Subject: compact servo actuator for handling machines

We make drive units for handling machines and sell them through dealers. We need a compact servo actuator with built-in gearbox to turn one machine axis, endlessly and in both directions. We plan on 1,200 a year. We are a precision turning and grinding shop: we have no casting or moulding tools, and fitters assemble each unit at the bench.

It must carry 20 kg at 0.2 m from its axis, give 49 Nm lasting and 82 Nm peak torque, and reach 65 rpm. It must also stand a side load of 1,000 N acting 80 mm in front of the output face. We accept no backlash at the output. With the power off it must hold its load. When switched on again it must know its position over at least 500 output turns, without a homing move.

The machine wall has a 72 H7 bore and six M5 screws on an 82 mm circle. Some builders reach these screws only from the machine side, others only from the motor side. The load is centred in a 14 H7 bore and held by eight M6 screws on a 32 mm circle. Please stay within 105 mm diameter, 175 mm length and 3.5 kg. The connector may rise 80 mm above the axis.

Our drives feed the motor from a 560 V DC link and supply 24 V, 5 V and a 3.6 V buffer cell, all through one hybrid cable with an M23 connector, which must lead off to the rear. Insulation is to IEC 61800-5-1, 4 kV impulse. The unit works at 0 to 40 °C in any position and needs IP65.

Dealers don't open gears, so the gear must never need fresh grease. They should be able to change the electrical parts that wear or fail from the rear, with the unit still in the machine.

**Design reasoning**

**Getting 49 Nm into 175 mm**

1. *Loads.* 20 kg at 0.2 m asks for 20 × 9.81 × 0.2 = 39 Nm, inside the 49 Nm lasting torque.

2. *A geared motor.* A naturally cooled motor gives about 14 kPa of shear at its air gap. A direct drive with a 70 mm rotor would need 49 / (2π × 0.035² × 14,000) = 0.45 m of length, so it loses.

3. *A strain wave gear.* A planetary gear with 3 arcmin of backlash lets the load move 0.17 mm at 0.2 m. In a strain wave gear two opposite zones of teeth stay in mesh under light preload. A 200-tooth cup in a fixed 202-tooth ring gives 200 / 2 = 100:1, with the output turning against the motor.

4. *The motor.* 65 rpm needs 6,500 rpm. A bought frameless motor with a 56 × 36 mm stack gives 0.7 Nm lasting and 1.3 Nm peak. For 49 Nm the gear must reach 49 / 70 = 70 % efficiency, and for 82 Nm, 82 / 130 = 63 %. A 50:1 gear would need twice the stack, and 159 mm would become 195 mm.

**A tilting load on a short nose**

5. *One row of crossed rollers.* The row lies 9.5 mm behind the output face, so the side load tilts it with 1,000 × 0.0895 = 90 Nm. Two ball bearings 25 mm apart would lengthen the unit to about 184 mm. The 38 rollers of 4 mm run on a 48.7 mm circle. Their static load is 1,000 + 2 × 89.5 / 0.0487 = 4.7 kN, against an estimated rating of 8.1 kN.

6. *The output flange is the inner ring.* This saves a ring and a fit. It is 100Cr6, with only the raceway hardened. The outer ring is split so the rollers can go in. They are picked 0.002 to 0.004 mm larger than the measured track, and the screws then preload the bearing.

7. *Mounting from either side.* The flange, in one piece with the toothed ring, has six M5 threads for screws from the machine side and six 5.5 mm holes for screws from the motor side. Six recessed M4 screws between them hold the motor.

**Bending a steel cup 0.25 mm, twice a turn**

8. *The cup.* It is tempered 42CrMo4 with a 0.35 mm wall and a 0.4 mm diaphragm. At 82 Nm the wall shear is 82,000 / (2π × 24.3² × 0.35) = 63 MPa. In the diaphragm beside its boss fillet it is 82,000 / (2π × 17² × 0.4) = 113 MPa. Eight M5 screws on a 24 mm circle carry the torque by friction. At a coefficient of 0.15 each must clamp with 82 / (0.012 × 0.15 × 8) = 5.7 kN. Class 12.9 screws give over 10 kN, but the parts list names no class yet.

9. *The ring.* It is ductile iron, whose graphite keeps the steel cup from galling. Cups and rings are measured and paired.

10. *The wave generator.* A solid oval cam bends a thin bought ball bearing. It is pressed and keyed directly on the motor shaft, so the motor must be centred when gear and motor are joined.

**Heat, 560 V and a shaft that grows**

11. *The housing.* The stator is shrunk into aluminium with 0.1 mm of interference. Up to 100 °C the aluminium outgrows the steel by about 0.05 mm, so grip remains and heat has a direct way out.

12. *Air round the winding.* It keeps 3 mm to housing, shields and bearing cap. To the rotor the end turns have only 2.6 mm, so a 1 mm ring of glass-filled nylon, bonded to the stack, covers them at each end. The ring is 5 mm long and the rotor stands 0.5 mm out of the stack, so the way through air round the ring's free edge is at least 5 − 0.5 = 4.5 mm. An earthed web parts the phases from the brake and encoder leads.

13. *Rotor bearings.* The rear 6901 is clamped, because brake and encoder need a fixed axial place. The front 6902 floats against a wave spring as the shaft grows.

**Holding and remembering**

14. *The brake sits on the motor shaft.* There 0.9 Nm holds 90 Nm at the output. Its coil body lies flat on the rear shield, so its 8 W go to the housing and not to the encoder.

15. *The encoder is at the rear shaft end.* It counts 65,536 motor turns, or 655 at the output. A cell in the drive keeps the count with the power off.

16. *Leads.* No lead crosses a turning joint. Phases and thermistor end in one keyed plug. The brake and encoder leads pass a window in the rear shield to two more, and the earth lead is screwed to the housing.

**Keeping grease in and water out**

17. A nitrile lip seal runs on the output flange. A fluoroelastomer one on the shaft keeps grease out of the motor. Eight O-rings close the fixed joints, and thread lock seals the cup screws.

**Making 1,200 a year on lathes and grinders**

- Flange and outer rings: turned, drilled, raceways induction hardened and ground.
- Toothed ring: turned from continuously cast hollow bar, then broached. The bore ahead of the teeth is wider than their roots, so the broach runs clear.
- Cup: drilled as a solid blank, then bored, turned thin, toothed on a mandrel and shot peened.
- Cam and shaft: 42CrMo4, turned, milled and ground.
- Housing, shields and cover: turned from aluminium 6061-T6.
- Clamp, washer, bearing cap, brake hub and encoder carrier: turned from C45.
- Bought: motor kit, brake, encoder, bearings, rollers, seals, receptacle and plugs.

**Order of assembly**

1. Close the rollers between flange and outer rings, check the drag and press in the seal.
2. Dowel and clamp the cup to the flange. Hold the cup oval with a plug, slide on the greased ring, fit the twelve long screws, draw the plug and grease the cup.
3. Clamp the rear bearing in its shield, bond the magnet rotor to the shaft, and press on the front bearing and the rear shield.
4. Shrink the stator into the housing at 150 °C and fit the front shield.
5. Fit the wired receptacle while the motor is still empty and open at the rear.
6. Guide in the rotor, passing the two plugs through the rear shield before it closes.
7. Fit shaft seal, brake hub, brake, carrier and encoder. Plug in, tie the leads and close the cover.
8. Draw the cam onto the shaft by the shaft's thread, so no force passes the bearings.
9. Join gear and motor while the rotor turns slowly, so the cam centres the motor within the pilot's play.

For service, four screws free the rear cover. Encoder and brake then come out rearward with the gear closed. The load must be supported first, and a new encoder needs its zero and commutation angle stored.

**Check against the brief**

- 20 kg at 0.2 m: met on torque, 39 of 49 Nm.
- 49 Nm lasting: to be tested. At 65 rpm the gear alone would lose 0.7 × 681 − 49 × 6.81 = 143 W, too much for this skin, so full torque at full speed is for short moves. This stays open: we must work out up to which speed 49 Nm lasts, and ask the buyer for the duty. If it must last at 65 rpm, the housing needs more cooling surface.
- 82 Nm peak: to be tested for gear efficiency and teeth. The cup's sums cover shear only; its fatigue in bending must be worked out before release.
- 65 rpm, endlessly and in both directions: met for the motor, at its full 6,500 rpm. The wave generator's bearing has no speed limit in the parts list yet, so its maker must confirm this speed.
- Side load: to be tested. The estimated bearing rating gives a factor of 1.7.
- No backlash: to be tested on each pair. Cup and ring can't be exchanged singly.
- Holding: met, 90 against 39 Nm. Over the 82 Nm peak the margin is only a tenth.
- Position: met, 655 turns, if the drive's cell is healthy. An axis that turns further one way needs a drive that records each overflow of the count. The encoder doesn't see the gear's wind-up under load.
- Wall and load patterns, screws from the machine side: met. On the motor side the 8.5 mm heads clear the housing by only 41 − 4.25 − 36.5 = 0.25 mm, so standard 10 mm washers don't fit. Knurled heads of 8.72 mm and the general tolerance, 0.15 mm on the housing's radius, use up this gap, and the screws' play in their 5.5 mm holes can take another 0.25 mm. The housing's 73 mm collar must become smaller.
- Size: met, 93 mm diameter, 159 mm long, connector 72.6 mm above the axis.
- Mass: met by estimate, about 3.0 kg.
- Supply and rearward M23 connector: met, with power pins for 630 V and 14 A against 560 V and 4 A peak.
- Insulation: to be tested. A 4 kV impulse asks for 3 mm of air, and the end turns have only 2.6 mm to the rotor. Round the insulating rings it is 4.5 mm, and their 1 mm wall of glass-filled nylon stands over 10 kV. Before release the motor's maker must prove the rings by impulse test. They may cost some cooling.
- IP65, 0 to 40 °C, any position and grease for life: to be tested.
- Service from the rear: met for brake and encoder, missed for the winding and the wired connector, for which the motor must be opened. The stator is shrunk in and the leads run through the closed motor, so we see no cheap cure. A question to the buyer before release: may dealers exchange the whole actuator when one of these two fails?
- No casting or moulding tools: met.

design.py (build123d, millimetres) builds the pieces and their assembly, and ends with product, the parts list, where each made piece names the folder of its shop programs. Its other words: bodies: what moves as one, the first standing still; joins: how the copies of a body hold; joints: a tree, each at 0 in the pose drawn; flexible: thin and springy; couples: gears, screws, belts and cables; cables: drawn only; order: each copy with the way it comes from, and how far; show: about six seconds of the product at work; stands: false if it is held, hung or bolted down; mounted: what a wall, door or bench holds; bends: pressed aside as the other moves; part_of: the larger machine; in_place: wound, tied or threaded where it sits; yearly: how many are made in a year; spec: the ratings, loads, sizes and flows of such a product; drives: what moves each axis; tools: tool points with their payload; tolerances: datums, sizes and fits that matter, by piece. Part 1 of 2:

FILE: design.py
"""Solid-shaft servo actuator, size 20: servo motor, 100:1 strain wave gear, cross roller bearing, brake and encoder.

Each coaxial piece has its z along the axis, pointing rearward, and its x toward the receptacle.
A turned piece is given by its outside and its inside, front to rear, as (diameter, z) or (diameter, z, corner).
A hole circle is (pitch diameter, count, first angle), the angle clockwise from the top as seen from the output.
"""

from math import atan, copysign, cos, degrees, pi, radians, sin, sqrt, tan

from build123d import *


def C(size):
    return "chamfer", size


def R(size):
    return "radius", size


PITCH = {2.5: 0.45, 3: 0.5, 4: 0.7, 5: 0.8, 6: 1}  # ISO metric coarse
CLEAR = {2.5: 2.7, 3: 3.4, 4: 4.5, 5: 5.5}  # clearance holes
CAP_HEAD = {2.5: (4.5, 2), 3: (5.5, 2.5), 5: (8.5, 4)}  # ISO 4762: head diameter, key
BUTTON_KEY = {2.5: 1.5, 3: 2, 4: 2.5}  # ISO 7380
m3_bore, m3_sunk = 6, 3.3  # counterbore for an M3 cap screw
button_bore, button_sunk = 5.3, 1.6  # counterbore for an M2.5 button head
m3_deep = 6.5  # blind M3 threads
mouth, thread_mouth = 0.25, 0.2  # chamfers at the mouths of holes and threads in the mounting faces
slip = 0.02  # comes off the male side of the inner pilots and seats
tight = 0.005  # k5 on the journals of the ball bearings

# Outside
flange_d, pilot_d, nose_d, barrel_d, waist_d, tail_d = 93, 72, 70, 73, 66, 53
axis_height = flange_d / 2
overall = 159

# Pilots and their O-rings, 1 mm cord
cord = 1
seal_grip = 0.2  # on the rubber jackets of the lip seals
front_pilot_d, rear_pilot_d = 56, 52
nest_d, nest_deep = front_pilot_d + 2.8, 0.75
gland_under, gland_w = 2 * nest_deep, 1.4
gland_d = rear_pilot_d - gland_under

# Cross roller bearing, a full set of rollers with 0.3 left on the circle. The rings are measured, and rollers are picked
# from classes 0.001 apart that are 0.002 to 0.004 larger than the track, so the screws preload it
roller_d, roller_l, rollers, roller_preload = 4, 3.8, 38, 0.003
race_d, race_z, race_gap = 48.7, 9.5, 0.5
vee = (roller_d - roller_preload) / sqrt(2)
flank = vee - race_gap
inner_land_d, outer_land_d = race_d - 2 * race_gap, race_d + 2 * race_gap
relief_d, relief_w = 42.8, 1  # round groove at the root of the inner V, in which the rollers' corners and the grinding wheel's tip run free
race_case = 1  # depth to which the raceways are induction hardened

# Output flange, the bearing's inner ring: the size 20 load face, 14 H7 and 8 x M6 on 32
output_d, output_l, seal_track_l = 44, 13.5, 5.5
centre_d, centre_deep, spigot_d = 14, 6, 13.5
output_turn = 15
load_holes, load_deep = (32, 8, output_turn), 9
cup_holes = (24, 8, output_turn + 22.5)
dowel_holes, small_threads = (19, 2, output_turn + 45), (19, 2, output_turn + 135)
dowel_d, dowel_m6, dowel_l, dowel_deep, dowel_slip_d = 3, 0.008, 8, 6, 3.05  # pressed home in the flange, free in the cup, shut in by the clamp
face_groove_d, face_groove_w, face_groove_deep = 40.4, 1, 0.65  # for the load's O-ring, 0.8 mm cord
output_outside = [(output_d, 0, C(0.5)), (output_d, seal_track_l, R(0.5)), (inner_land_d, seal_track_l, C(0.3)), (inner_land_d, race_z - flank),
                  (race_d - 2 * vee, race_z, R(0.5)), (inner_land_d, race_z + flank), (inner_land_d, output_l, C(0.3))]
output_inside = [(centre_d, 0, C(0.4)), (centre_d, centre_deep), (spigot_d, centre_deep + 0.5), (spigot_d, output_l, C(0.4))]

# Split outer ring
output_seal_d, output_seal_w = 54, 4.5
front_ring_z, boss_d, boss_l = 0.5, 57.6, 3.5
front_ring_l, rear_ring_l, ring_socket = race_z - front_ring_z, 7, 3
bearing_holes = (64, 12, 0)
ring_holes = (bearing_holes[0], 4, 15)
ring_dowels = [(bearing_holes[0], 1, angle) for angle in (45, 255)]  # the halves are a pair, and go together one way only
ring_dowel_out, ring_dowel_slip_d, ring_dowel_deep = 3, 3.02, 3.5  # pressed into the rear half, a close fit in the front one
split_ring_bore, split_cord = 57.5, 0.8  # O-ring between the halves, in a groove like the output face's
split_groove_d = split_ring_bore + split_cord
front_ring_outside = [(boss_d, 0, C(0.4)), (boss_d, boss_l, R(0.5)), (nose_d, boss_l, C(0.4)), (nose_d, front_ring_l, C(0.2))]
front_ring_inside = [(output_seal_d, 0, C(0.3)), (output_seal_d, output_seal_w, R(0.5)), (outer_land_d, output_seal_w),
                     (outer_land_d, front_ring_l - flank), (race_d + 2 * vee, front_ring_l)]
rear_ring_outside = [(nose_d, 0, C(0.2)), (nose_d, rear_ring_l, C(0.2))]
rear_ring_inside = [(race_d + 2 * vee, 0), (outer_land_d, flank), (outer_land_d, rear_ring_l - ring_socket), (front_pilot_d, rear_ring_l - ring_socket, R(0.5)),
                    (front_pilot_d, rear_ring_l - nest_deep, C(0.3)), (nest_d, rear_ring_l - nest_deep), (nest_d, rear_ring_l)]

# Strain wave teeth, of full thickness on both rings and with fully rounded roots
module, cup_teeth, ring_teeth = 0.25, 200, 202
pressure_angle = 30
addendum, root_radius = 0.7 * module, 0.4 * module
wave = module * (ring_teeth - cup_teeth) / 2
ratio = cup_teeth / (cup_teeth - ring_teeth)
cup_tip_d, ring_tip_d = module * cup_teeth + 2 * addendum, module * ring_teeth - 2 * addendum
ring_lead_d, ring_lead_l = 51.2, 2  # the ring's teeth rise from nothing at the end where the cup enters

# Circular spline, in one piece with the mounting flange: pilot 72 h7, M5 on 82
spline_z = race_z + rear_ring_l
nose_l, pilot_l, flange_t, spline_spigot_l = 5.5, 6, 10, 2.7
flange_front = nose_l + pilot_l
flange_rear = flange_front + flange_t
spline_l, ring_teeth_w = flange_rear + 3, 11
throat_d, grease_room_d, grease_room_from = 52, 58, 4
bolt_circle = 82
mount_threads, motor_holes, mount_holes = (bolt_circle, 6, 0), (bolt_circle, 6, 15), (bolt_circle, 6, 30)
motor_bore, motor_sunk = 9, 7.5
bearing_deep = 8.5
spline_outside = [(front_pilot_d - slip, -spline_spigot_l, C(0.4)), (front_pilot_d - slip, 0), (nose_d, 0, C(0.2)), (nose_d, nose_l), (pilot_d, nose_l + 1),
                  (pilot_d, flange_front), (flange_d, flange_front, C(0.5)), (flange_d, flange_rear, C(0.3)),
                  (front_pilot_d - slip, flange_rear), (front_pilot_d - slip, spline_l, C(0.4))]
spline_inside = [(throat_d, -spline_spigot_l, C(0.3)), (throat_d, 1), (grease_room_d, grease_room_from), (grease_room_d, spline_l - ring_teeth_w),
                 (ring_lead_d, spline_l - ring_teeth_w), (ring_tip_d, spline_l - ring_teeth_w + ring_lead_l), (ring_tip_d, spline_l)]

# Flexspline and its clamp
cup_l, cup_bore, cup_wall, diaphragm = spline_z + spline_l - output_l, 48.2, 0.35, 0.4
cup_boss_d, cup_boss_t, cup_teeth_w, cup_knee, cup_hole_d = 32, 2.7, 12.5, 1.2, 5.3
cup_d = cup_bore + 2 * cup_wall
flex_w, flex_sunk = 8, 1  # the wave generator's bearing, and how far it stands below the rim
ball_row = cup_l - flex_sunk - flex_w / 2
# The bent cup opens like a cone from its diaphragm. Its teeth are cut deeper toward the rim by the same slope, so in the mesh
# they lie level: no backlash, and 0.001 to 0.005 of preload a flank from the ring's lead-in to the rim.
lead_taper = wave / (ball_row - cup_boss_t + diaphragm / 2)
cup_outside = [(cup_boss_d, 0, C(0.3)), (cup_boss_d, cup_boss_t - diaphragm, R(1)), (cup_d, cup_boss_t - diaphragm, R(cup_knee + cup_wall)),
               (cup_d, cup_l - cup_teeth_w - 1.5), (cup_tip_d, cup_l - cup_teeth_w), (cup_tip_d, ball_row), (cup_tip_d - 2 * lead_taper * (cup_l - ball_row), cup_l, C(0.3))]
cup_inside = [(spigot_d, 0, C(0.3)), (spigot_d, cup_boss_t, C(0.4)), (cup_bore, cup_boss_t, R(cup_knee)), (cup_bore, cup_l, C(0.15))]
clamp_z = output_l + cup_boss_t
clamp_d, clamp_t, clamp_spigot_l, clamp_hollow_d, clamp_hollow_deep = 32, 3.5, 7.5, 9, 8.5
clamp_gland_d, clamp_gland_z = spigot_d - gland_under, -clamp_spigot_l + 1.6  # its O-ring shuts the output's centre bore
clamp_outside = [(spigot_d - slip, -clamp_spigot_l, C(0.3)), (spigot_d - slip, 0), (clamp_d, 0, R(0.6)), (clamp_d, clamp_t, C(0.3))]
clamp_inside = [(clamp_hollow_d, -clamp_spigot_l), (clamp_hollow_d, clamp_hollow_deep - clamp_spigot_l), (0, clamp_hollow_deep - clamp_spigot_l), (0, clamp_t)]

# Gear grease, 18 g for life: these two fills, and 4 g spread on rollers, balls and teeth
cup_grease_bore, cup_grease_z, cup_grease_l = 37, cup_boss_t + cup_knee, 12

# Wave generator, a light press fit on an 8 mm shaft end with a DIN 6885 key
stub_d, stub_grip, key_w, key_l, keyseat_deep, keyway_to = 8, 0.01, 2, 6, 1.2, 5
flex_bore, flex_ring_t, flex_ball_d, flex_balls = 35, 1.5, 4, 23
cam_rim_d, cam_rim_t, oval_l = 38, 0.8, flex_w + 0.1  # the bearing is shut in between the cam's rim and its washer
cam_l, cam_grip = oval_l + cam_rim_t, 0.02
cam_holes, cam_hole_d = (23, 4, 45), 6
cam_major, cam_minor = (flex_bore + cam_grip) / 2 + wave, (flex_bore + cam_grip) / 2 - wave
washer_t, washer_spigot_l = 2, 1
flex_z = output_l + ball_row - flex_w / 2
shaft_z = flex_z + flex_w + cam_rim_t
cam_z = shaft_z - cam_l
washer_outside = [(cam_rim_d, 0), (cam_rim_d, washer_t, C(0.2)), (stub_d - slip, washer_t), (stub_d - slip, washer_t + washer_spigot_l, C(0.2))]
washer_inside = [(CLEAR[3], 0), (CLEAR[3], washer_t + washer_spigot_l)]

# Rotor bearings and shaft seal as (bore, outside, width). The rear bearing, next to brake and encoder, is clamped by both rings;
# the front one floats against a wave spring
front_bearing, rear_bearing, shaft_seal = (15, 28, 7), (12, 24, 6), (12, 25, 5)
spring_room, spring_t = 1.5, 0.3

# Front shield
front_shield_z = spline_z + flange_rear
plate_t, shield_spigot_l, shield_socket, shield_web_d, shield_web_t = 6, 5, 3.5, 23, 1
front_hub_root_d, front_hub_d = 38, 31
spring_seat = shield_socket + shaft_seal[2] + shield_web_t
front_seat = spring_seat + spring_room
front_shield_l = front_seat + front_bearing[2] - 0.5
housing_holes = (67, 6, 0)
shield_mount_holes = (bolt_circle, 12, 0)
front_shield_outside = [(flange_d, 0, C(0.3)), (flange_d, plate_t, C(0.5)), (front_pilot_d - slip, plate_t), (front_pilot_d - slip, plate_t + shield_spigot_l, C(0.5)),
                        (front_hub_root_d, plate_t + shield_spigot_l, R(2)), (front_hub_d, front_shield_l, R(0.5))]
front_shield_inside = [(nest_d, 0), (nest_d, nest_deep), (front_pilot_d, nest_deep, C(0.3)), (front_pilot_d, shield_socket),
                       (shaft_seal[1], shield_socket, C(0.5)), (shaft_seal[1], shield_socket + shaft_seal[2]), (shield_web_d, shield_socket + shaft_seal[2]),
                       (shield_web_d, spring_seat), (front_bearing[1], spring_seat), (front_bearing[1], front_shield_l, C(0.5))]

# Motor housing
housing_z, housing_l = front_shield_z + plate_t, 80.5
collar_l, waist_from, waist_to, barrel_from, blend = 7, 19, 39, 51.5, 10
stator_stop, winding_room_d, winding_room_to = 55, 54.8, 70.5
pad_height, pad_z, pad_w = 34, 67, 26
pad_from = pad_z - pad_w / 2 - 0.3
pad_screws, pad_deep = 19.8, 5.5  # M23 receptacle, four M3 on a square
# Windows under the receptacle as (behind its middle, length, width); an earthed web parts the phases from the 5 V and 24 V leads
power_window, signal_window, earth_z = (0, 18, 5), (6, 13, 4), pad_z - 6.2
cover_holes = (61, 4, 0)
rear_holes, rear_deep = (cover_holes[0], 4, 45), 7.5
housing_outside = [(barrel_d, 0, C(0.3)), (barrel_d, collar_l, R(blend)), (waist_d, waist_from, R(blend)), (waist_d, waist_to, R(blend)),
                   (barrel_d, barrel_from, R(blend)), (barrel_d, housing_l, C(0.2))]
housing_inside = [(nest_d, 0), (nest_d, nest_deep), (front_pilot_d, nest_deep, C(0.3)), (front_pilot_d, stator_stop), (winding_room_d, stator_stop),
                  (winding_room_d, winding_room_to), (rear_pilot_d, winding_room_to + 1.5), (rear_pilot_d, housing_l, C(0.8))]

# Frameless motor, twelve slots and ten poles
shrink = 0.1  # in an H6 bore, 0.02 of it is left at 100 C
stack_l, stator_d, stator_bore, air_gap, slots, poles = 36, front_pilot_d + shrink, 31, 0.5, 12, 10
yoke_d, shoe_d, tooth_w, slot_mouth = 49.5, 34, 4.4, 1.6
coil_t, coil_from, coil_to, end_turns, star_ring_t = 2, 17.6, 24, 5, 1.5
rotor_d, rotor_bore, rotor_l, magnet_t, sleeve_t = stator_bore - 2 * air_gap, 20, stack_l + 1, 2.2, 0.3
stator_z = housing_z + stator_stop - stack_l
rotor_z = stator_z + (stack_l - rotor_l) / 2
end_ring_d, end_ring_t = 2 * coil_from - 0.2, 1  # solid insulation between the end turns and the rotor, which are less than live_gap apart
winding_end = stator_z + stack_l + end_turns + star_ring_t
live_gap = 3  # the least air between the winding and housing, shields or bearing cap: IEC 61800-5-1, 4 kV impulse

# Bearing cap, centred on the rear bearing's outer ring and drawn against it; its collar keeps it flat under the screws
cap_z, cap_t, cap_recess, cap_gap, cap_bore = winding_end + live_gap, 2.5, 0.5, 0.3, 21
rear_hub_d, cap_holes = 37, (32, 3, 30)
cap_collar_d, cap_collar_l = 27.5, 3
rear_bearing_z = cap_z + cap_t - cap_recess
cap_outside = [(cap_collar_d, -cap_collar_l, C(0.3)), (cap_collar_d, 0, R(0.4)), (rear_hub_d, 0, C(0.3)), (rear_hub_d, cap_t, C(0.2))]
cap_inside = [(cap_bore, -cap_collar_l, C(0.2)), (cap_bore, cap_t - cap_recess), (rear_bearing[1] + 0.2, cap_t - cap_recess), (rear_bearing[1] + 0.2, cap_t)]

# Rear shield
rear_shield_z = housing_z + housing_l
rear_flange_d, rear_flange_t, rear_spigot_l, lip_l, rear_web_d, rear_web_t = 69, 6, 5, 3.5, 20, 1.5
pot_d, pot_floor, brake_cup_d, brake_cup_floor = 48, -1, 44, 3
rear_hub_from, rear_shoulder = cap_z + cap_t + cap_gap - rear_shield_z, rear_bearing_z + rear_bearing[2] - rear_shield_z
brake_seat = rear_shoulder + rear_web_t
glands = (-rear_spigot_l + 1.5, rear_flange_t + 0.9)
lead_arc_r, lead_arc_w, lead_arc_angle = 21.2, 5.2, 18  # the window through which the plugs of brake and encoder pass
brake_d, brake_l, brake_holes = 38, 22, (cap_holes[0], 3, 90)
rear_shield_outside = [(rear_hub_d, rear_hub_from, C(0.5)), (rear_hub_d, brake_seat - brake_cup_floor), (brake_cup_d, brake_seat - brake_cup_floor, C(0.5)),
                       (brake_cup_d, -rear_spigot_l), (rear_pilot_d - slip, -rear_spigot_l, C(0.5)), (rear_pilot_d - slip, 0),
                       (rear_flange_d, 0, C(0.3)), (rear_flange_d, rear_flange_t, C(0.4)), (rear_pilot_d - slip, rear_flange_t),
                       (rear_pilot_d - slip, rear_flange_t + lip_l, C(0.4))]
rear_shield_inside = [(rear_bearing[1], rear_hub_from, C(0.4)), (rear_bearing[1], rear_shoulder), (rear_web_d, rear_shoulder), (rear_web_d, brake_seat),
                      (brake_d, brake_seat), (brake_d, pot_floor, C(0.3)), (pot_d, pot_floor), (pot_d, rear_flange_t + lip_l, C(0.3))]

# Brake. Its coil body lies on the rear shield with its whole face, so its 8 W go to the housing and not to the encoder;
# its disc slides on the square of the hub
brake_z = rear_shield_z + brake_seat
brake_bore, brake_plate_t, lining_d, lining_t, brake_gap, armature_t = 16, 2, 26, 2.5, 0.1, 2.5
lining_z = brake_l - brake_plate_t - brake_gap - lining_t
brake_hub_z = rear_shield_z + rear_shoulder
brake_hub_l, brake_hub_d, hub_square, hub_square_l, disc_play = rear_web_t + brake_l, 14.5, 12, 7, 0.1
brake_hub_outside = [(brake_hub_d, 0, C(0.2)), (brake_hub_d, brake_hub_l, C(0.5))]
brake_hub_inside = [(stub_d, 0, C(0.4)), (stub_d, brake_hub_l, C(0.2))]

# Multi-turn encoder on a 6 mm shaft end. Its screw clamps its hub, the brake's hub and the rear bearing's inner ring
carrier_z, carrier_d, carrier_t, carrier_lips = brake_z + brake_l, 40.5, 3, (1.5, 1)
encoder_z, encoder_d, encoder_l, encoder_holes, encoder_flange_t = carrier_z + carrier_t, 37, 13, (30, 2, 60), 3.5
end_d, end_l, encoder_hub_d, encoder_hub_floor, clamp_gap = 6, 8, 11, 2, 0.5
encoder_hub_l = end_l + clamp_gap + encoder_hub_floor
carrier_outside = [(carrier_d, -carrier_lips[0], C(0.2)), (carrier_d, carrier_t + carrier_lips[1], C(0.2))]
carrier_inside = [(brake_d, -carrier_lips[0], C(0.3)), (brake_d, 0), (brake_bore, 0, C(0.3)), (brake_bore, carrier_t, C(0.3)),
                  (encoder_d, carrier_t), (encoder_d, carrier_t + carrier_lips[1], C(0.3))]

# Rotor shaft, z = 0 at the cam's shoulder
shaft_front = -cam_l + washer_spigot_l + 0.3
front_journal = front_shield_z + front_seat - shaft_z
rotor_from, rear_journal = rotor_z - shaft_z, rear_bearing_z - shaft_z
track_to, hub_seat_from, end_from = front_journal - 1, brake_hub_z - clamp_gap - shaft_z, carrier_z - clamp_gap - shaft_z
collar_d, collar_t, front_neck_d, rear_neck_d = 22, 3, 18, 15
shaft_rear = carrier_z + end_l - shaft_z
keyseats = (shaft_front / 2, hub_seat_from + key_l)
shaft_outside = [(stub_d + stub_grip, shaft_front, C(0.4)), (stub_d + stub_grip, 0), (shaft_seal[0], 0, C(0.6)), (shaft_seal[0], track_to),
                 (front_bearing[0] + tight, track_to, C(0.4)), (front_bearing[0] + tight, front_journal + front_bearing[2]),
                 (front_neck_d, front_journal + front_bearing[2], C(0.3)), (front_neck_d, rotor_from), (rotor_bore - 2 * slip, rotor_from, C(0.5)),
                 (rotor_bore - 2 * slip, rotor_from + rotor_l), (collar_d, rotor_from + rotor_l), (collar_d, rotor_from + rotor_l + collar_t, C(0.3)),
                 (rear_neck_d, rotor_from + rotor_l + collar_t, R(1)), (rear_neck_d, rear_journal, C(0.3)), (rear_bearing[0] + tight, rear_journal),
                 (rear_bearing[0] + tight, hub_seat_from, C(0.4)), (stub_d - slip, hub_seat_from), (stub_d - slip, end_from, C(0.4)),
                 (end_d - slip / 2, end_from), (end_d - slip / 2, shaft_rear, C(0.3))]

# Rear cover, z = 0 where it seats on the rear shield
cover_z = rear_shield_z + rear_flange_t
skirt_l, taper_from, cover_l, cover_floor, cover_room_d = rear_flange_t - 0.2, -1, overall - cover_z, 2, 49
pocket_d, pocket_floor = 6.5, 7.5
cover_outside = [(barrel_d, -skirt_l, C(0.2)), (barrel_d, taper_from, R(4)), (tail_d, cover_l, R(1))]
cover_inside = [(rear_flange_d + 0.4, -skirt_l, C(0.3)), (rear_flange_d + 0.4, 0), (rear_pilot_d, 0, C(0.6)), (rear_pilot_d, lip_l + 0.5), (cover_room_d, lip_l + 3),
                (cover_room_d, cover_l - cover_floor, R(2)), (0, cover_l - cover_floor), (0, cover_l)]

# Angled M23 x 1 receptacle: z up from its base, x toward its mouth
base_t, base_corner, screw_seat, neck_d, elbow_from, elbow_d, elbow_top = 6.5, 3, 4, 24, 9.3, 27.5, 38.6
mouth_height, elbow_end, mouth_d, mouth_from, mouth_end, way_d, flute_d = 24.8, 20.5, 23, 27.2, 37.5, 19, 6.6
lid_t, hood_from, insert_from, insert_l = 2.6, 6, 20, 8
tang_w, tang_top, hood_screw_x, hood_screw_z = 6, 13.2, 15.5, 10.4
gasket_w, gasket_t, gasket_squeeze = 0.8, 0.6, 0.1  # the hood's own gasket, along the inner edge of its joint with the base
barrel_rows = [(0, elbow_from + 0.05, 2.6, 2), (hood_from + 1, elbow_from + 0.05, 2.6, 6), (elbow_end, elbow_from + 1.2, 13, 13.4)]  # x, bottom, lower and upper radius there
base_shoulder_d, base_shoulder_r, hood_boss_w, hood_boss_l = 31, 2.2, 12, 6.5
base_ring_d, lug_t, lug_l, lug_barrel, lock_washer_t = 20, 0.5, 7, (1.2, -4.6), 0.4

# Leads, and the sleeve and tie of the 5 V and 24 V ones
lead_d, lead_pitch, lead_bend, phase_d, phase_bend, lead_r = 1.4, 1.6, 4.5, 2, 6, 21
liner_t, liner_l, liner_out = 0.45, 10, 2
tie_z, tie_w, tie_t = carrier_z, 2.5, 1

# Keyed, latching plugs as (width, thickness, length in the socket, length outside it)
motor_plug, brake_plug, encoder_plug = (16, 4, 4.5, 15), (4, 2.4, 4, 3), (9, 2.6, 3.5, 2)
plug_play, socket_wall, socket_floor, barb, barb_l = 0.05, 0.7, 1, 0.35, 1.2
motor_socket_r, encoder_socket_r, encoder_socket_z = 25.3, lead_r - lead_bend - encoder_plug[3], 9
brake_socket_angle, brake_socket_z, brake_socket_mouth = 50, 17.6, -0.5

FROM_FRONT, FROM_REAR = Rot(180, 0, 0), Rot(0, 0, 0)
ON_BASE = (Align.CENTER, Align.CENTER, Align.MIN)


def cornered(points):
    """A closed outline with its corners cut. For each point: its ends, as (diameter, z, radius of the arc that leads there or 0)."""
    flat = [Vector(d / 2, z) for d, z, *_ in points]
    ends = []
    for k, point in enumerate(points):
        if len(point) == 2:
            ends.append([(*point, 0)])
            continue
        kind, size = point[2]
        back, on = (flat[k - 1] - flat[k]).normalized(), (flat[(k + 1) % len(flat)] - flat[k]).normalized()
        leg = size if kind == "chamfer" else size / tan(radians(back.get_angle(on)) / 2)
        first, last = flat[k] + back * leg, flat[k] + on * leg
        ends.append([(2 * first.X, first.Y, 0), (2 * last.X, last.Y, 0 if kind == "chamfer" else copysign(size, back.cross(on).Z))])
    return ends


def section(outside, inside):
    """Half the section of a turned piece, with its chamfers and radii."""
    points = [(d / 2, z, radius) for ends in cornered(outside + inside[::-1]) for d, z, radius in ends]
    with BuildSketch() as half:
        with BuildLine():
            for start, end in zip(points, points[1:] + points[:1]):
                RadiusArc(start[:2], end[:2], end[2]) if end[2] else Line(start[:2], end[:2])
        make_face()
    return Plane.XZ * half.sketch


def band(inner_d, outer_d, z, width):
    """The section of a plain ring or groove."""
    return section([(outer_d, z), (outer_d, z + width)], [(inner_d, z), (inner_d, z + width)])


def spots(circle, z=0, facing=FROM_REAR):
    """The places of a hole circle in the plane z."""
    pcd, count, first = circle
    return [Rot(0, 0, first + 360 * k / count) * Pos(pcd / 2, 0, z) * facing for k in range(count)]


def core(d):
    """The tap drill of a metric thread."""
    return d - PITCH[d]


def drilled(d, deep):
    """How deep the tap drill goes for a blind thread."""
    return deep + 2 * PITCH[d]


def blind_thread(d, deep):
    Hole(d / 2, deep)
    Hole(core(d) / 2, drilled(d, deep))


def chamfered_hole(d, deep=None, size=mouth):
    CounterSinkHole(d / 2, d / 2 + size, deep, counter_sink_angle=90)


def tooth_space(teeth, way):
    """One space about the x axis, open toward the axis (way 1) or away from it (way -1): mouth, foot of the flank, bottom, foot, mouth."""
    lean, pitch_r, over = radians(pressure_angle), module * teeth / 2, addendum + 0.1
    centre = pi * module / 4 / tan(lean) - root_radius / sin(lean)
    flank = [(pitch_r - way * over, pi * module / 4 + over * tan(lean)), (pitch_r + way * (centre + root_radius * sin(lean)), root_radius * cos(lean))]
    return [*flank, (pitch_r + way * (centre + root_radius), 0), *[(x, -y) for x, y in flank[::-1]]]


def tooth_space_sketch(teeth, way):
    points = tooth_space(teeth, way)
    with BuildSketch() as space:
        with BuildLine():
            Polyline(points[3], points[4], points[0], points[1])
            ThreePointArc(*points[1:4])
        make_face()
    return space.sketch


def make_output_flange():
    with BuildPart() as flange:
        revolve(section(output_outside, output_inside), Axis.Z)
        with BuildSketch(Plane.XZ):
            with Locations((relief_d / 2 + relief_w, race_z)):
                SlotOverall(2 * relief_w, relief_w)
        revolve(axis=Axis.Z, mode=Mode.SUBTRACT)
        revolve(band(face_groove_d - face_groove_w, face_groove_d + face_groove_w, 0, face_groove_deep), Axis.Z, mode=Mode.SUBTRACT)
        with Locations(spots(load_holes, 0, FROM_FRONT)):
            blind_thread(6, load_deep)
            chamfered_hole(6, load_deep, thread_mouth)
        with Locations(spots(cup_holes, 0, FROM_FRONT)):
            chamfered_hole(5, size=thread_mouth)
        with Locations(spots(small_threads, 0, FROM_FRONT)):
            blind_thread(3, m3_deep)
            chamfered_hole(3, m3_deep, thread_mouth)
        with Locations(spots(dowel_holes, output_l)):
            Hole(dowel_d / 2, dowel_deep)
        with Locations(spots(dowel_holes, 0, FROM_FRONT)):
            chamfered_hole(core(3))
    return flange.part


def make_front_outer_ring():
    with BuildPart() as ring:
        revolve(section(front_ring_outside, front_ring_inside), Axis.Z)
        revolve(band(split_groove_d - face_groove_w, split_groove_d + face_groove_w, front_ring_l - face_groove_deep, face_groove_deep), Axis.Z, mode=Mode.SUBTRACT)
        with Locations(spots(bearing_holes) + spots(ring_holes)):
            Hole(CLEAR[3] / 2)
        with Locations([place for dowel in ring_dowels for place in spots(dowel, front_ring_l)]):
            chamfered_hole(ring_dowel_slip_d, ring_dowel_deep)
    return ring.part


def make_rear_outer_ring():
    with BuildPart() as ring:
        revolve(section(rear_ring_outside, rear_ring_inside), Axis.Z)
        with Locations(spots(bearing_holes)):
            Hole(CLEAR[3] / 2)
        with Locations(spots(ring_holes)):
            Hole(3 / 2)
        with Locations([place for dowel in ring_dowels for place in spots(dowel, rear_ring_l)]):
            chamfered_hole(dowel_d)
    return ring.part


def make_circular_spline():
    with BuildPart() as spline:
        revolve(section(spline_outside, spline_inside), Axis.Z)
        with BuildSketch(Plane.XY.offset(spline_l - ring_teeth_w)):
            with PolarLocations(0, ring_teeth):
                add(tooth_space_sketch(ring_teeth, 1))
        extrude(amount=ring_teeth_w, mode=Mode.SUBTRACT)
        with Locations(spots(bearing_holes, 0, FROM_FRONT)):
            blind_thread(3, bearing_deep)
        with Locations(spots(mount_threads)):
            Hole(5 / 2)
        with Locations(spots(mount_holes, flange_front, FROM_FRONT)):
            chamfered_hole(CLEAR[5])
        with Locations(spots(motor_holes, flange_front, FROM_FRONT)):
            Hole(CLEAR[4] / 2)
            chamfered_hole(motor_bore, motor_sunk)
    return spline.part


def make_flexspline():
    """Drawn round, as it is made; in the gear the wave generator holds it oval"""
    pitch_r = module * cup_teeth / 2
    tapered = Rot(0, 0, 180 / cup_teeth) * Pos(pitch_r, 0, ball_row) * Rot(0, -degrees(atan(lead_taper)), 0) * Pos(-pitch_r, 0, cup_l - ball_row + 0.5)
    with BuildPart() as space:
        extrude(tapered * tooth_space_sketch(cup_teeth, -1), cup_teeth_w + 2.5, dir=(lead_taper, 0, -1))
    with BuildPart() as cup:
        revolve(section(cup_outside, cup_inside), Axis.Z)
        with PolarLocations(0, cup_teeth):
            add(space.part, mode=Mode.SUBTRACT)
        with Locations(spots(cup_holes)):
            Hole(cup_hole_d / 2)
        with Locations(spots(dowel_holes)):
            Hole(dowel_slip_d / 2)
    return cup.part


def make_cup_clamp():
    with BuildPart() as clamp:
        revolve(section(clamp_outside, clamp_inside), Axis.Z)
        revolve(band(clamp_gland_d, spigot_d + 1, clamp_gland_z, gland_w), Axis.Z, mode=Mode.SUBTRACT)
        with Locations(spots(cup_holes)):
            Hole(cup_hole_d / 2)
    return clamp.part


def make_cam():
    with BuildPart() as cam:
        with BuildSketch():
            Ellipse(cam_major, cam_minor)
        extrude(amount=oval_l)
        chamfer(cam.edges().group_by(Axis.Z)[0], 0.3)
        with Locations((0, 0, oval_l)):
            Cylinder(cam_rim_d / 2, cam_rim_t, align=ON_BASE)
        with Locations(FROM_FRONT, Pos(0, 0, cam_l)):
            chamfered_hole(stub_d, size=0.4)
        with Locations(spots(cam_holes)):
            Hole(cam_hole_d / 2)
        Box(keyway_to, key_w, cam_l, align=(Align.MIN, Align.CENTER, Align.MIN), mode=Mode.SUBTRACT)
    return cam.part


def make_cam_washer():
    with BuildPart() as washer:
        revolve(section(washer_outside, washer_inside), Axis.Z)
    return washer.part


def make_front_shield():
    with BuildPart() as shield:
        revolve(section(front_shield_outside, front_shield_inside), Axis.Z)
        with Locations(spots(housing_holes, 0, FROM_FRONT)):
            CounterBoreHole(CLEAR[3] / 2, m3_bore / 2, m3_sunk)
        with Locations(spots(shield_mount_holes)):
            Hole(CLEAR[5] / 2)
        with Locations(spots(motor_holes)):
            Hole(4 / 2)
    return shield.part


def make_motor_housing():
    with BuildPart() as housing:
        revolve(section(housing_outside, housing_inside), Axis.Z)
        pad = Plane((pad_height, 0, pad_z), x_dir=(0, 0, 1), z_dir=(1, 0, 0))
        with BuildSketch(pad):
            with Locations((pad_from - pad_z, 0)):
                Rectangle(housing_l, barrel_d, align=(Align.MIN, Align.CENTER))
        extrude(amount=barrel_d / 2 - pad_height + 1, mode=Mode.SUBTRACT)
        with BuildSketch(pad):
            for behind, length, width in (power_window, signal_window):
                with Locations((behind, 0)):
                    SlotOverall(length, width, rotation=90)
        extrude(amount=-pad_height / 2, mode=Mode.SUBTRACT)
        with Locations(pad):
            with GridLocations(pad_screws, pad_screws, 2, 2):
                blind_thread(3, pad_deep)
            with Locations((earth_z - pad_z, 0)):
                Hole(3 / 2, pad_height / 2)
        with Locations(spots(housing_holes, 0, FROM_FRONT)):
            blind_thread(3, m3_deep)
        with Locations(spots(rear_holes, housing_l)):
            blind_thread(3, rear_deep)
    return housing.part


def make_rear_shield():
    with BuildPart() as shield:
        revolve(section(rear_shield_outside, rear_shield_inside), Axis.Z)
        for z in glands:
            revolve(band(gland_d, rear_pilot_d + 1, z, gland_w), Axis.Z, mode=Mode.SUBTRACT)
        with BuildSketch(Plane.XY.offset(pot_floor)):
            SlotArc(Edge.make_circle(lead_arc_r, start_angle=-lead_arc_angle, end_angle=lead_arc_angle), lead_arc_w)
        extrude(amount=brake_seat - brake_cup_floor - pot_floor, mode=Mode.SUBTRACT)
        with Locations(spots(rear_holes, rear_flange_t)):
            CounterBoreHole(CLEAR[3] / 2, m3_bore / 2, m3_sunk)
        with Locations(spots(cover_holes)):
            Hole(3 / 2)
        with Locations(spots(brake_holes)):
            Hole(2.5 / 2)
        with Locations(spots(cap_holes, brake_seat)):
            CounterBoreHole(CLEAR[2.5] / 2, button_bore / 2, button_sunk)
    return shield.part


def make_bearing_cap():
    with BuildPart() as cap:
        revolve(section(cap_outside, cap_inside), Axis.Z)
        with Locations(spots(cap_holes)):
            Hole(2.5 / 2)
        with Locations(spots(brake_holes)):  # room for the tips of the brake's screws
            Hole(3 / 2)
    return cap.part


def make_rotor_shaft():
    with BuildPart() as shaft:
        revolve(section(shaft_outside, [(0, shaft_front), (0, shaft_rear)]), Axis.Z)
        with BuildSketch(Plane.YZ.offset(stub_d / 2 - keyseat_deep)):
            with Locations([(0, z) for z in keyseats]):
                SlotOverall(key_l, key_w, rotation=90)
        extrude(amount=key_w, mode=Mode.SUBTRACT)
        with Locations(Pos(0, 0, shaft_front) * FROM_FRONT, Pos(0, 0, shaft_rear)):
            blind_thread(3, m3_deep)
    return shaft.part


def make_brake_hub():
    with BuildPart() as hub:
        revolve(section(brake_hub_outside, brake_hub_inside), Axis.Z)
        with BuildSketch(Plane.XY.offset(brake_hub_l)):
            Circle(brake_hub_d)
            Rectangle(hub_square, hub_square, rotation=45, mode=Mode.SUBTRACT)
        extrude(amount=-hub_square_l, mode=Mode.SUBTRACT)
        Box(keyway_to, key_w, brake_hub_l, align=(Align.MIN, Align.CENTER, Align.MIN), mode=Mode.SUBTRACT)
    return hub.part


def make_encoder_carrier():
    with BuildPart() as carrier:
        revolve(section(carrier_outside, carrier_inside), Axis.Z)
        with Locations(spots(brake_holes, carrier_t + carrier_lips[1])):
            CounterBoreHole(CLEAR[2.5] / 2, button_bore / 2, carrier_lips[1] + button_sunk)
        with Locations(spots(encoder_holes)):
            Hole(2.5 / 2)
    return carrier.part


def make_rear_cover():
    with BuildPart() as cover:
        revolve(section(cover_outside, cover_inside), Axis.Z)
        with Locations(spots(cover_holes, cover_l)):
            CounterBoreHole(CLEAR[3] / 2, pocket_d / 2, cover_l - pocket_floor)
    return cover.part


# Bought parts


def make_cap_screw(d, length):
    head_d, key = CAP_HEAD[d]
    with BuildPart() as screw:
        revolve(section([(d, -length, C(0.12 * d)), (d, 0), (head_d, 0), (head_d, d, C(0.09 * d))], [(0, -length), (0, d)]), Axis.Z)
        with BuildSketch(Plane.XY.offset(d)):
            RegularPolygon(key / 2, 6, major_radius=False)
        extrude(amount=-0.55 * d, mode=Mode.SUBTRACT)
    return screw.part


def make_button_screw(d, length):
    """ISO 7380."""
    head_d, head_h, key = 1.9 * d, 0.55 * d, BUTTON_KEY[d]
    with BuildPart() as screw:
        revolve(section([(d, -length, C(0.12 * d)), (d, 0), (head_d, 0), (head_d, 0.15 * head_h), (0.8 * head_d, 0.7 * head_h, R(0.7 * d)), (0.45 * head_d, head_h)],
                        [(0, -length), (0, head_h)]), Axis.Z)
        with BuildSketch(Plane.XY.offset(head_h)):
            RegularPolygon(key / 2, 6, major_radius=False)
        extrude(amount=-0.6 * head_h, mode=Mode.SUBTRACT)
    return screw.part


def make_pin(d, length, edge):
    with BuildPart() as pin:
        Cylinder(d / 2, length, align=ON_BASE)
        chamfer(pin.edges().filter_by(GeomType.CIRCLE), edge)
    return pin.part


def make_ring(inner_d, outer_d, width, edge=0.3):
    with BuildPart() as ring:
        revolve(section([(outer_d, 0, C(edge)), (outer_d, width, C(edge))], [(inner_d, 0, C(edge)), (inner_d, width, C(edge))]), Axis.Z)
    return ring.part


def make_bearing_inner(bore, outer_d, width):
    pitch_d, ball_d = (bore + outer_d) / 2, 0.3 * (outer_d - bore)
    with BuildPart() as ring:
        add(make_ring(bore, pitch_d - 0.7 * ball_d, width))
        with Locations((0, 0, width / 2)):
            Torus(pitch_d / 2, ball_d / 2 + 0.01, mode=Mode.SUBTRACT)
    return ring.part


def make_bearing_outer(bore, outer_d, width):
    """The outer ring with its balls and its two seals."""
    pitch_d, ball_d = (bore + outer_d) / 2, 0.3 * (outer_d - bore)
    with BuildPart() as ring:
        add(make_ring(pitch_d + 0.7 * ball_d, outer_d, width))
        with Locations(spots((pitch_d, 10, 0), width / 2)):
            Sphere(ball_d / 2)
        for z in (0.35, width - 0.85):
            revolve(band(pitch_d - 0.7 * ball_d + 0.06, pitch_d + ball_d, z, 0.5), Axis.Z)
    return ring.part


def make_o_ring(bore, thick=cord):
    with BuildPart() as ring:
        Torus((bore + thick) / 2, thick / 2)
    return ring.part


def make_lip_seal(d, outer_d, width):
    """The closed face is at z = 0; the lip is drawn 0.1 into its shaft."""
    with BuildPart() as seal:
        revolve(section([(outer_d + seal_grip, 0, C(0.2)), (outer_d + seal_grip, width, C(0.4)), (outer_d - 2, width), (outer_d - 2, 1.2), (d + 4.4, 1.2), (d + 3.4, width - 0.5)],
                        [(d + 3, 0), (d + 2.6, 0.8), (d + 1.2, 1.2), (d - 0.2, width - 1.5), (d + 1, width - 0.5)]), Axis.Z)
    return seal.part


def make_key():
    with BuildPart() as key:
        with BuildSketch(Plane.YZ):
            SlotOverall(key_l, key_w, rotation=90)
        extrude(amount=key_w)
    return key.part


def make_wave_spring():
    """Three waves, drawn 0.1 higher than their room."""
    waves, steps, mean_r, wide = 3, 36, front_bearing[1] / 2 - 1.5, 2
    rise = spring_room + 0.1 - spring_t
    with BuildPart() as spring:
        for k in range(steps):
            turn = 1 + 358 * k / steps + (k == steps - 1) * 358 / steps
            with BuildSketch(Plane.XZ.rotated((0, 0, turn))):
                with Locations((mean_r, spring_t / 2 + rise * (1 - cos(radians(waves * turn))) / 2)):
                    Rectangle(wide, spring_t)
        loft()
    return spring.part


def oval(ring, d):
    """A round ring as the cam bends it: true at the diameter d."""
    return scale(ring, (1 + 2 * wave / d, 1 - 2 * wave / d, 1), about=(0, 0, 0))


flex_pitch_d = (flex_bore + cup_bore) / 2


def make_flexible_ring(inner_d, outer_d, seat_d):
    with BuildPart() as ring:
        add(make_ring(inner_d, outer_d, flex_w))
        with Locations((0, 0, flex_w / 2)):
            Torus(flex_pitch_d / 2, flex_ball_d / 2 + 0.02, mode=Mode.SUBTRACT)
    return oval(ring.part, seat_d)


def make_ball_cage():
    with BuildPart() as cage:
        with BuildSketch(Plane.XY.offset(flex_w / 2 - 3)):
            Ellipse(flex_pitch_d / 2 + wave + 0.8, flex_pitch_d / 2 - wave + 0.8)
            Ellipse(flex_pitch_d / 2 + wave - 0.8, flex_pitch_d / 2 - wave - 0.8, mode=Mode.SUBTRACT)
        extrude(amount=2.5)
        turns = [2 * pi * k / flex_balls for k in range(flex_balls)]
        with Locations([((flex_pitch_d / 2 + wave) * cos(t), (flex_pitch_d / 2 - wave) * sin(t), flex_w / 2) for t in turns]):
            Sphere(flex_ball_d / 2)
    return cage.part


def make_stator():
    with BuildPart() as stator:
        revolve(section([(stator_d, 0, C(0.3)), (stator_d, stack_l, C(0.3))], [(stator_bore, 0), (stator_bore, stack_l)]), Axis.Z)
        with BuildSketch():
            Circle(yoke_d / 2)
            Circle(shoe_d / 2, mode=Mode.SUBTRACT)
            with PolarLocations(yoke_d / 4, slots):
                Rectangle(yoke_d / 2 + 1, tooth_w, mode=Mode.SUBTRACT)
            with PolarLocations(stator_bore / 2, slots, 180 / slots):
                Rectangle(shoe_d - stator_bore + 1, slot_mouth)
        extrude(amount=stack_l, mode=Mode.SUBTRACT)
    return stator.part


def make_winding():
    """Twelve tooth coils and the ring that connects them."""
    with BuildPart() as coil:
        with BuildSketch(Plane.YZ.offset(coil_from)):
            with Locations((0, stack_l / 2)):
                RectangleRounded(tooth_w + 2 * coil_t, stack_l + 2 * end_turns, coil_t + 1.5)
                Rectangle(tooth_w, stack_l, mode=Mode.SUBTRACT)
        extrude(amount=coil_to - coil_from)
    with BuildPart() as winding:
        with PolarLocations(0, slots):
            add(coil.part)
        revolve(band(2 * coil_from + 1, 2 * coil_to - 1, stack_l + end_turns - 0.5, star_ring_t + 0.5), Axis.Z)
    return winding.part


def make_rotor():
    """Back iron, ten magnets and their glass fibre sleeve."""
    with BuildPart() as rotor:
        revolve(section([(rotor_d, 0), (rotor_d, rotor_l)], [(rotor_bore, 0, C(0.5)), (rotor_bore, rotor_l, C(0.5))]), Axis.Z)
        with BuildSketch():
            with PolarLocations(rotor_d / 2 - sleeve_t - magnet_t / 2, poles):
                Rectangle(magnet_t, 1)
        extrude(amount=rotor_l, mode=Mode.SUBTRACT)
    return rotor.part


def make_brake():
    """Coil body, armature, spacers and friction plate, drawn released."""
    armature_to, plate_z = lining_z - brake_gap, brake_l - brake_plate_t
    coil_l = armature_to - armature_t
    with BuildPart() as brake:
        revolve(section([(brake_d - slip, 0, C(0.4)), (brake_d - slip, coil_l), (brake_d - 1, coil_l), (brake_d - 1, armature_to)], [(brake_bore, 0), (brake_bore, armature_to)]), Axis.Z)
        revolve(section([(brake_d - slip, plate_z), (brake_d - slip, brake_l, C(0.4))], [(brake_bore, plate_z), (brake_bore, brake_l)]), Axis.Z)
        with Locations(spots(brake_holes, armature_to)):
            Cylinder(2.3, plate_z - armature_to, align=ON_BASE)
            Hole(CLEAR[2.5] / 2)
        with Locations(Rot(0, 0, brake_socket_angle) * Pos(lead_r - 0.5, 0, brake_socket_z - socket_size(brake_plug)[0] / 2)):  # outlet of the coil
            Box(4.5, 4, 4, align=(Align.CENTER, Align.CENTER, Align.MAX))
    return brake.part


def make_brake_disc():
    with BuildPart() as disc:
        with BuildSketch():
            Circle(lining_d / 2)
            RectangleRounded(hub_square + disc_play, hub_square + disc_play, 1.5, rotation=45, mode=Mode.SUBTRACT)
        extrude(amount=lining_t)
    return disc.part


def make_encoder():
    width, thick, high = socket_size(encoder_plug)
    with BuildPart() as encoder:
        add(make_ring(encoder_hub_d + 1, encoder_d - slip, encoder_l))
        with Locations(spots(encoder_holes, encoder_l)):
            CounterBoreHole(CLEAR[2.5] / 2, button_bore / 2, encoder_l - encoder_flange_t)
        with Locations((encoder_socket_r, 0, encoder_socket_z - thick / 2)):  # pocket of the socket, and the notch in which the plug is reached
            Box(high, width, thick, align=(Align.MAX, Align.CENTER, Align.MIN), mode=Mode.SUBTRACT)
            Box(encoder_d, width - socket_wall, encoder_l, align=(Align.MIN, Align.CENTER, Align.MIN), mode=Mode.SUBTRACT)
    return encoder.part


def make_encoder_hub():
    floor = encoder_hub_l - encoder_hub_floor
    with BuildPart() as hub:
        revolve(section([(encoder_hub_d, 0, C(0.2)), (encoder_hub_d, encoder_hub_l, C(0.2))],
                        [(end_d, 0, C(0.3)), (end_d, floor), (CLEAR[3], floor), (CLEAR[3], encoder_hub_l)]), Axis.Z)
    return hub.part


def plug_outline(width, thick, play=0):
    """One corner is cut off, as the key."""
    with BuildSketch() as outline:
        Rectangle(width + 2 * play, thick + 2 * play)
        corners = outline.vertices().sort_by(Axis((0, 0, 0), (1, 0.1, 0)))
        fillet(corners[1:], 0.2 * thick)
        chamfer(outline.vertices().sort_by(Axis((0, 0, 0), (1, 1, 0)))[0], 0.35 * thick)
    return outline.sketch


def socket_size(plug):
    width, thick, inside, _ = plug
    return width + 2 * (plug_play + socket_wall), thick + 2 * (plug_play + socket_wall), inside + socket_floor


def make_plug(width, thick, inside, outside):
    """z = 0 lies in the socket's mouth, and the latch on +y."""
    with BuildPart() as plug:
        extrude(Pos(0, 0, -inside) * plug_outline(width, thick), inside + outside)
        with BuildSketch(Plane.YZ):
            Polygon((thick / 2, -2 * barb_l), (thick / 2 + plug_play + barb, -barb_l), (thick / 2, -barb_l), align=None)
        extrude(amount=thick / 3, both=True)
    return plug.part


def make_socket(plug, foot=0):
    """Its latch is a tongue with a window; the foot reaches along -y to what carries it."""
    width, thick, inside, _ = plug
    across, through, high = socket_size(plug)
    with BuildPart() as socket:
        Box(across, through, high, align=(Align.CENTER, Align.CENTER, Align.MAX))
        if foot:
            with Locations((0, 0, -high)):
                Box(width / 2, foot, high / 2, align=(Align.CENTER, Align.MAX, Align.MIN))
        extrude(plug_outline(width, thick, plug_play), -inside, mode=Mode.SUBTRACT)
        with Locations((0, 0, -barb_l)):
            Box(2 * thick / 3 + 0.2, through, barb_l + 0.2, align=(Align.CENTER, Align.MIN, Align.MAX), mode=Mode.SUBTRACT)
    return socket.part


def make_grease(inner_d, outer_d, z, width):
    with BuildPart() as fill:
        revolve(band(inner_d, outer_d, z, width), Axis.Z)
    return fill.part


def make_earth_lug():
    with BuildPart() as lug:
        Cylinder(3, lug_t, align=ON_BASE)
        with Locations(lug_barrel):
            Box(2.4, abs(lug_barrel[1]), lug_t, align=(Align.CENTER, Align.MIN, Align.MIN))
            Cylinder(1.3, lug_l, align=ON_BASE)
        Hole(3.2 / 2)
    return lug.part


def make_lock_washer():
    with BuildPart() as washer:
        Cylinder(3, lock_washer_t, align=ON_BASE)
        Hole(3.2 / 2)
        with PolarLocations(3, 9):
            Box(1.2, 0.5, 2 * lock_washer_t, mode=Mode.SUBTRACT)
    return washer.part


def make_lead_sleeve():
    """Round sleeving, as it lies in the slot."""
    with BuildPart() as sleeve:
        with BuildSketch():
            SlotOverall(signal_window[1] - 0.1, signal_window[2] - 0.1, rotation=90)
            offset(amount=-liner_t, mode=Mode.SUBTRACT)
        extrude(amount=-liner_l)
    return sleeve.part


def make_cable_tie():
    """Round the carrier and over the encoder's leads."""
    leaves, half = radians(30), 2 * lead_pitch
    with BuildPart() as tie:
        with BuildSketch():
            for r, mode in ((carrier_d / 2 + tie_t, Mode.ADD), (carrier_d / 2, Mode.SUBTRACT)):
                Circle(r, mode=mode)
                Polygon((0, 0), (r * cos(leaves), -r * sin(leaves)), (r + lead_d, -half), (r + lead_d, half), (r * cos(leaves), r * sin(leaves)), align=None, mode=mode)
        extrude(amount=tie_w)
        with Locations((-carrier_d / 2, 0, tie_w / 2)):
            Box(3.5, 4.5, tie_w + 1, align=(Align.MAX, Align.CENTER, Align.CENTER))
    return tie.part


MOUTH = Plane((0, 0, mouth_height), x_dir=(0, 0, 1), z_dir=(1, 0, 0))
HOOD_SCREW = Pos(hood_screw_x, 0, hood_screw_z) * Rot(0, 90, 0)


def elbow():
    """The receptacle's column and barrel as one hollow body."""
    with BuildPart() as shell:
        revolve(section([(elbow_d, elbow_from, R(2.5)), (elbow_d, elbow_top, R(1.8))], [(0, elbow_from), (0, elbow_top)]), Axis.Z)
        for x, bottom, heel, crown in barrel_rows:
            with BuildSketch(MOUTH.offset(x)) as barrel:
                with Locations((bottom - mouth_height, 0)):
                    Rectangle(elbow_top - 0.05 - bottom, elbow_d - 0.1, align=(Align.MIN, Align.CENTER))
                fillet(barrel.vertices().group_by(Axis.X)[0], heel)
                fillet(barrel.vertices().group_by(Axis.X)[-1], crown)
        loft(ruled=True)
        Cylinder(way_d / 2, elbow_top - lid_t, align=ON_BASE, mode=Mode.SUBTRACT)
        with Locations(MOUTH):
            Cylinder(way_d / 2, mouth_end, align=ON_BASE, mode=Mode.SUBTRACT)
    return shell.part


def hood_side():
    """The side view of what belongs to the receptacle's hood."""
    lid = elbow_top - lid_t
    with BuildSketch() as side:
        with BuildLine():
            Polyline((hood_from, mouth_height - 1), (hood_from, 0), (mouth_end, 0), (mouth_end, elbow_top + 1), (-elbow_d, elbow_top + 1), (-elbow_d, lid), (-11.8, lid), (-11.8, lid - 1.7))
            RadiusArc((-11.8, lid - 1.7), (-6.5, lid - 4.4), -8)
            Line((-6.5, lid - 4.4), (0.5, lid - 4.4))
            RadiusArc((0.5, lid - 4.4), (hood_from, mouth_height - 1), 12)
        make_face()
    return Plane.XZ * side.sketch


def hood_room(grow):
    """The hood's side of the joint, grown toward the base."""
    with BuildPart() as room:
        extrude(offset(hood_side(), grow, kind=Kind.INTERSECTION, mode=Mode.PRIVATE), elbow_d, both=True)
        with Locations((0, 0, elbow_from - grow)):
            Box(3 * pad_w, 3 * pad_w, elbow_top, align=(Align.CENTER, Align.CENTER, Align.MAX), mode=Mode.SUBTRACT)
        Box(3 * pad_w, tang_w - 2 * grow, tang_top - grow, align=ON_BASE, mode=Mode.SUBTRACT)
    return room.part


def make_hood_gasket():
    """One closed loop round the leads' way and over the tang, drawn into the base by its squeeze."""
    with BuildPart() as gasket:
        for r, mode in ((way_d / 2 + gasket_w, Mode.ADD), (way_d / 2, Mode.SUBTRACT)):
            Cylinder(r, elbow_top, align=ON_BASE, mode=mode)
            with Locations(MOUTH):
                Cylinder(r, elbow_end, align=ON_BASE, mode=mode)
        add(hood_room(gasket_squeeze), mode=Mode.INTERSECT)
        add(hood_room(gasket_squeeze - gasket_t), mode=Mode.SUBTRACT)
    return gasket.part

def make_receptacle_base():
    with BuildPart() as foot:
        with BuildSketch():
            RectangleRounded(pad_w, pad_w, base_corner)
        extrude(amount=base_t)
        revolve(section([(2 * pad_w, 0), (2 * pad_w, screw_seat), (base_shoulder_d, screw_seat), (base_shoulder_d, base_t, R(base_shoulder_r))], [(0, 0), (0, base_t)]),
                Axis.Z, mode=Mode.INTERSECT)
    with BuildPart() as base:
        add(elbow())
        extrude(hood_side(), elbow_d, both=True, mode=Mode.SUBTRACT)
        add(foot.part)
        Cylinder(neck_d / 2, elbow_from, align=ON_BASE)
        revolve(band(neck_d - 0.8, neck_d + 1, elbow_from - 0.3, 0.3), Axis.Z, mode=Mode.SUBTRACT)  # seam on which the elbow swivels
        Box(pad_w / 2, tang_w, tang_top, align=(Align.MIN, Align.CENTER, Align.MIN))
        Cylinder(way_d / 2, tang_top, align=ON_BASE, mode=Mode.SUBTRACT)
        with Locations(HOOD_SCREW):
            Hole(2.5 / 2, hood_screw_x)
        with Locations((0, 0, elbow_top)), GridLocations(pad_screws, pad_screws, 2, 2):
            CounterBoreHole(CLEAR[3] / 2, flute_d / 2, elbow_top - screw_seat)
        revolve(band(base_ring_d, base_ring_d + 2.8, 0, nest_deep), Axis.Z, mode=Mode.SUBTRACT)
    return base.part


def make_receptacle_hood():
    crests = [point for k in range(10) for point in ((mouth_d - 1.1, mouth_from + k), (mouth_d, mouth_from + k + 0.4), (mouth_d, mouth_from + k + 0.6))]
    with BuildPart() as hood:
        add(elbow())
        extrude(hood_side(), elbow_d, both=True, mode=Mode.INTERSECT)
        barrel = [(mouth_d, elbow_end), (mouth_d, mouth_from - 2.6), (mouth_d - 2.4, mouth_from - 2.6), (mouth_d - 2.4, mouth_from), *crests, (mouth_d - 1.4, mouth_end)]
        revolve(MOUTH * section(barrel, [(way_d, elbow_end), (way_d, mouth_end)]), Axis(MOUTH.origin, MOUTH.z_dir))
        with BuildSketch(Plane.YZ.offset(pad_w / 2)):  # boss of the hood's screw
            with Locations((0, base_t + 0.8)):
                RectangleRounded(hood_boss_w, 7, 2.5, align=(Align.CENTER, Align.MIN))
        extrude(amount=hood_boss_l)
        Box(pad_w / 2, tang_w + 0.2, tang_top + 0.2, align=(Align.MIN, Align.CENTER, Align.MIN), mode=Mode.SUBTRACT)
        add(make_hood_gasket(), mode=Mode.SUBTRACT)
        with Locations(HOOD_SCREW):
            Hole(CLEAR[2.5] / 2, 3)
            Cylinder(2.4, 8, align=ON_BASE, mode=Mode.SUBTRACT)
        with Locations(MOUTH.offset(insert_from + 2)):  # groove of the insert's collar
            Cylinder(way_d / 2 + 0.5, 1.5, align=ON_BASE, mode=Mode.SUBTRACT)
        with Locations((-4.5, 0, elbow_top - 3.2)), GridLocations(0, elbow_d - 1, 1, 2):  # notches for a locking wire
            Box(7, 5.5, 4, align=ON_BASE, mode=Mode.SUBTRACT)
        with Locations(Pos(0, 0, elbow_top - 1.9) * Rot(0, 90, 0)), GridLocations(0, elbow_d - 4.4, 1, 2):
            Cylinder(0.7, 8, mode=Mode.SUBTRACT)
    return hood.part


power_pins = [(5.8 * cos(radians(a)), 5.8 * sin(radians(a))) for a in (-60, -20, 20, 60)]
pair_pitch, pair_height = 2.4, -4  # six pairs of signal pins side by side, below a rib
pairs = [(pair_height, pair_pitch * (2.5 - k)) for k in range(6)]
signal_pins = [(x + side * pair_pitch / 2, y) for x, y in pairs for side in (-1, 1)]


def make_receptacle_insert():
    with BuildPart() as insert:
        Cylinder(way_d / 2, insert_l, align=ON_BASE)
        with Locations((0, 0, 2)):
            Cylinder(way_d / 2 + 0.5, 1.5, align=ON_BASE)
        with BuildSketch(Plane.XY.offset(insert_l)):
            with Locations(power_pins):
                Circle(1)
            with Locations(signal_pins):
                Circle(0.5)
            Rectangle(1, way_d - 2)
            with Locations((way_d / 2 - 0.8, 0)):  # key
                Rectangle(1.2, 1.6)
        extrude(amount=7)
    return insert.part


AXIS = Plane((0, 0, axis_height), x_dir=(0, 0, 1), z_dir=(0, 1, 0)).location
pad_y = housing_z + pad_z
PAD = Pos(0, pad_y, axis_height + pad_height) * Rot(0, 0, 90)


def at(z):
    """On the axis, z behind the output face."""
    return AXIS * Pos(0, 0, z)


OUTWARD = Plane((0, 0, 0), x_dir=(0, 1, 0), z_dir=(1, 0, 0)).location
MOTOR_SOCKET = at(pad_y + power_window[0]) * Pos(motor_socket_r, 0, 0) * OUTWARD
ENCODER_SOCKET = at(encoder_z + encoder_socket_z) * Pos(encoder_socket_r, 0, 0) * OUTWARD
BRAKE_SOCKET = at(brake_z + brake_socket_z) * Rot(0, 0, brake_socket_angle) * Plane((lead_r, brake_socket_mouth, 0), x_dir=(0, 0, -1), z_dir=(0, -1, 0)).location


if __name__ == "__main__":
    roller, dowel, key = make_pin(roller_d, roller_l, 0.35), make_pin(dowel_d + dowel_m6, dowel_l, 0.3), make_key()
    m3x8, m3x12, m3x20 = (make_cap_screw(3, length) for length in (8, 12, 20))
    motor_screw, cover_screw, brake_screw, cap_screw = (make_button_screw(*size) for size in ((4, 8), (3, 12), (2.5, 30), (2.5, 8)))
    cup_screw, small_screw = make_cap_screw(5, 12), make_cap_screw(2.5, 6)
    front_o_ring, rear_o_ring = make_o_ring(front_pilot_d), make_o_ring(rear_pilot_d - 2 * cord)
    end_ring = make_ring(end_ring_d - 2 * end_ring_t, end_ring_d, end_turns, 0.1)
    crossed = [place * Rot(0, 45 if k % 2 else -45, 0) * Pos(0, 0, -roller_l / 2) for k, place in enumerate(spots((race_d, rollers, 0), race_z))]
    assembly = Compound(children=[
        at(0) * make_output_flange(),  # Output flange-1
        at(front_ring_z) * make_front_outer_ring(),  # Front outer ring-1
        at(race_z) * make_rear_outer_ring(),  # Rear outer ring-1
        *[AXIS * place * dowel for circle in ring_dowels for place in spots(circle, race_z - ring_dowel_out)],  # Ring dowel
        at(race_z - face_groove_deep / 2) * make_o_ring(split_ring_bore, split_cord),  # Split O-ring-1
        *[AXIS * place * roller for place in crossed],  # Roller
        at(front_ring_z) * make_lip_seal(output_d, output_seal_d, output_seal_w),  # Output seal-1
        *[AXIS * place * m3x12 for place in spots(ring_holes, front_ring_z + boss_l, FROM_FRONT)],  # Ring screw
        *[AXIS * place * m3x20 for place in spots(bearing_holes, front_ring_z + boss_l, FROM_FRONT)],  # Bearing screw
        at(spline_z) * make_circular_spline(),  # Circular spline-1
        at(output_l) * make_flexspline(),  # Flexspline-1
        *[AXIS * place * dowel for place in spots(dowel_holes, output_l - dowel_deep)],  # Dowel
        at(clamp_z) * make_cup_clamp(),  # Cup clamp-1
        at(clamp_z + clamp_gland_z + gland_w / 2) * make_o_ring(spigot_d - 2 * cord),  # Clamp O-ring-1
        *[AXIS * place * cup_screw for place in spots(cup_holes, clamp_z + clamp_t)],  # Cup screw, thread lock
        at(output_l) * make_grease(cup_grease_bore, cup_bore, cup_grease_z, cup_grease_l),  # Cup grease-1
        at(spline_z) * make_grease(throat_d - 1, grease_room_d, grease_room_from, spline_l - ring_teeth_w - grease_room_from),  # Ring grease-1
        at(cam_z) * make_cam(),  # Wave generator cam-1
        at(flex_z) * make_flexible_ring(flex_bore, flex_bore + 2 * flex_ring_t, flex_bore),  # Wave bearing inner ring-1
        at(flex_z) * make_ball_cage(),  # Wave bearing balls-1
        at(flex_z) * make_flexible_ring(cup_bore - 2 * flex_ring_t, cup_bore, cup_bore),  # Wave bearing outer ring-1
        at(cam_z - washer_t) * make_cam_washer(),  # Cam washer-1
        at(cam_z - washer_t) * FROM_FRONT * m3x8,  # Cam screw, thread lock-1
        *[at(shaft_z + z) * Pos(stub_d / 2 - keyseat_deep, 0, 0) * key for z in keyseats],  # Key
        at(front_shield_z) * make_front_shield(),  # Front shield-1
        *[AXIS * place * motor_screw for place in spots(motor_holes, spline_z + flange_front + motor_sunk, FROM_FRONT)],  # Motor screw, thread lock
        at(front_shield_z + shield_socket) * Pos(0, 0, shaft_seal[2]) * FROM_FRONT * make_lip_seal(*shaft_seal),  # Shaft seal-1
        at(front_shield_z + front_seat) * make_bearing_inner(*front_bearing),  # Front bearing inner ring-1
        at(front_shield_z + front_seat) * make_bearing_outer(*front_bearing),  # Front bearing outer ring-1
        at(front_shield_z + spring_seat) * make_wave_spring(),  # Wave spring-1
        at(housing_z) * make_motor_housing(),  # Motor housing-1
        *[AXIS * place * m3x8 for place in spots(housing_holes, front_shield_z + m3_sunk, FROM_FRONT)],  # Housing screw
        at(stator_z) * make_stator(),  # Stator-1
        at(stator_z) * make_winding(),  # Stator winding-1
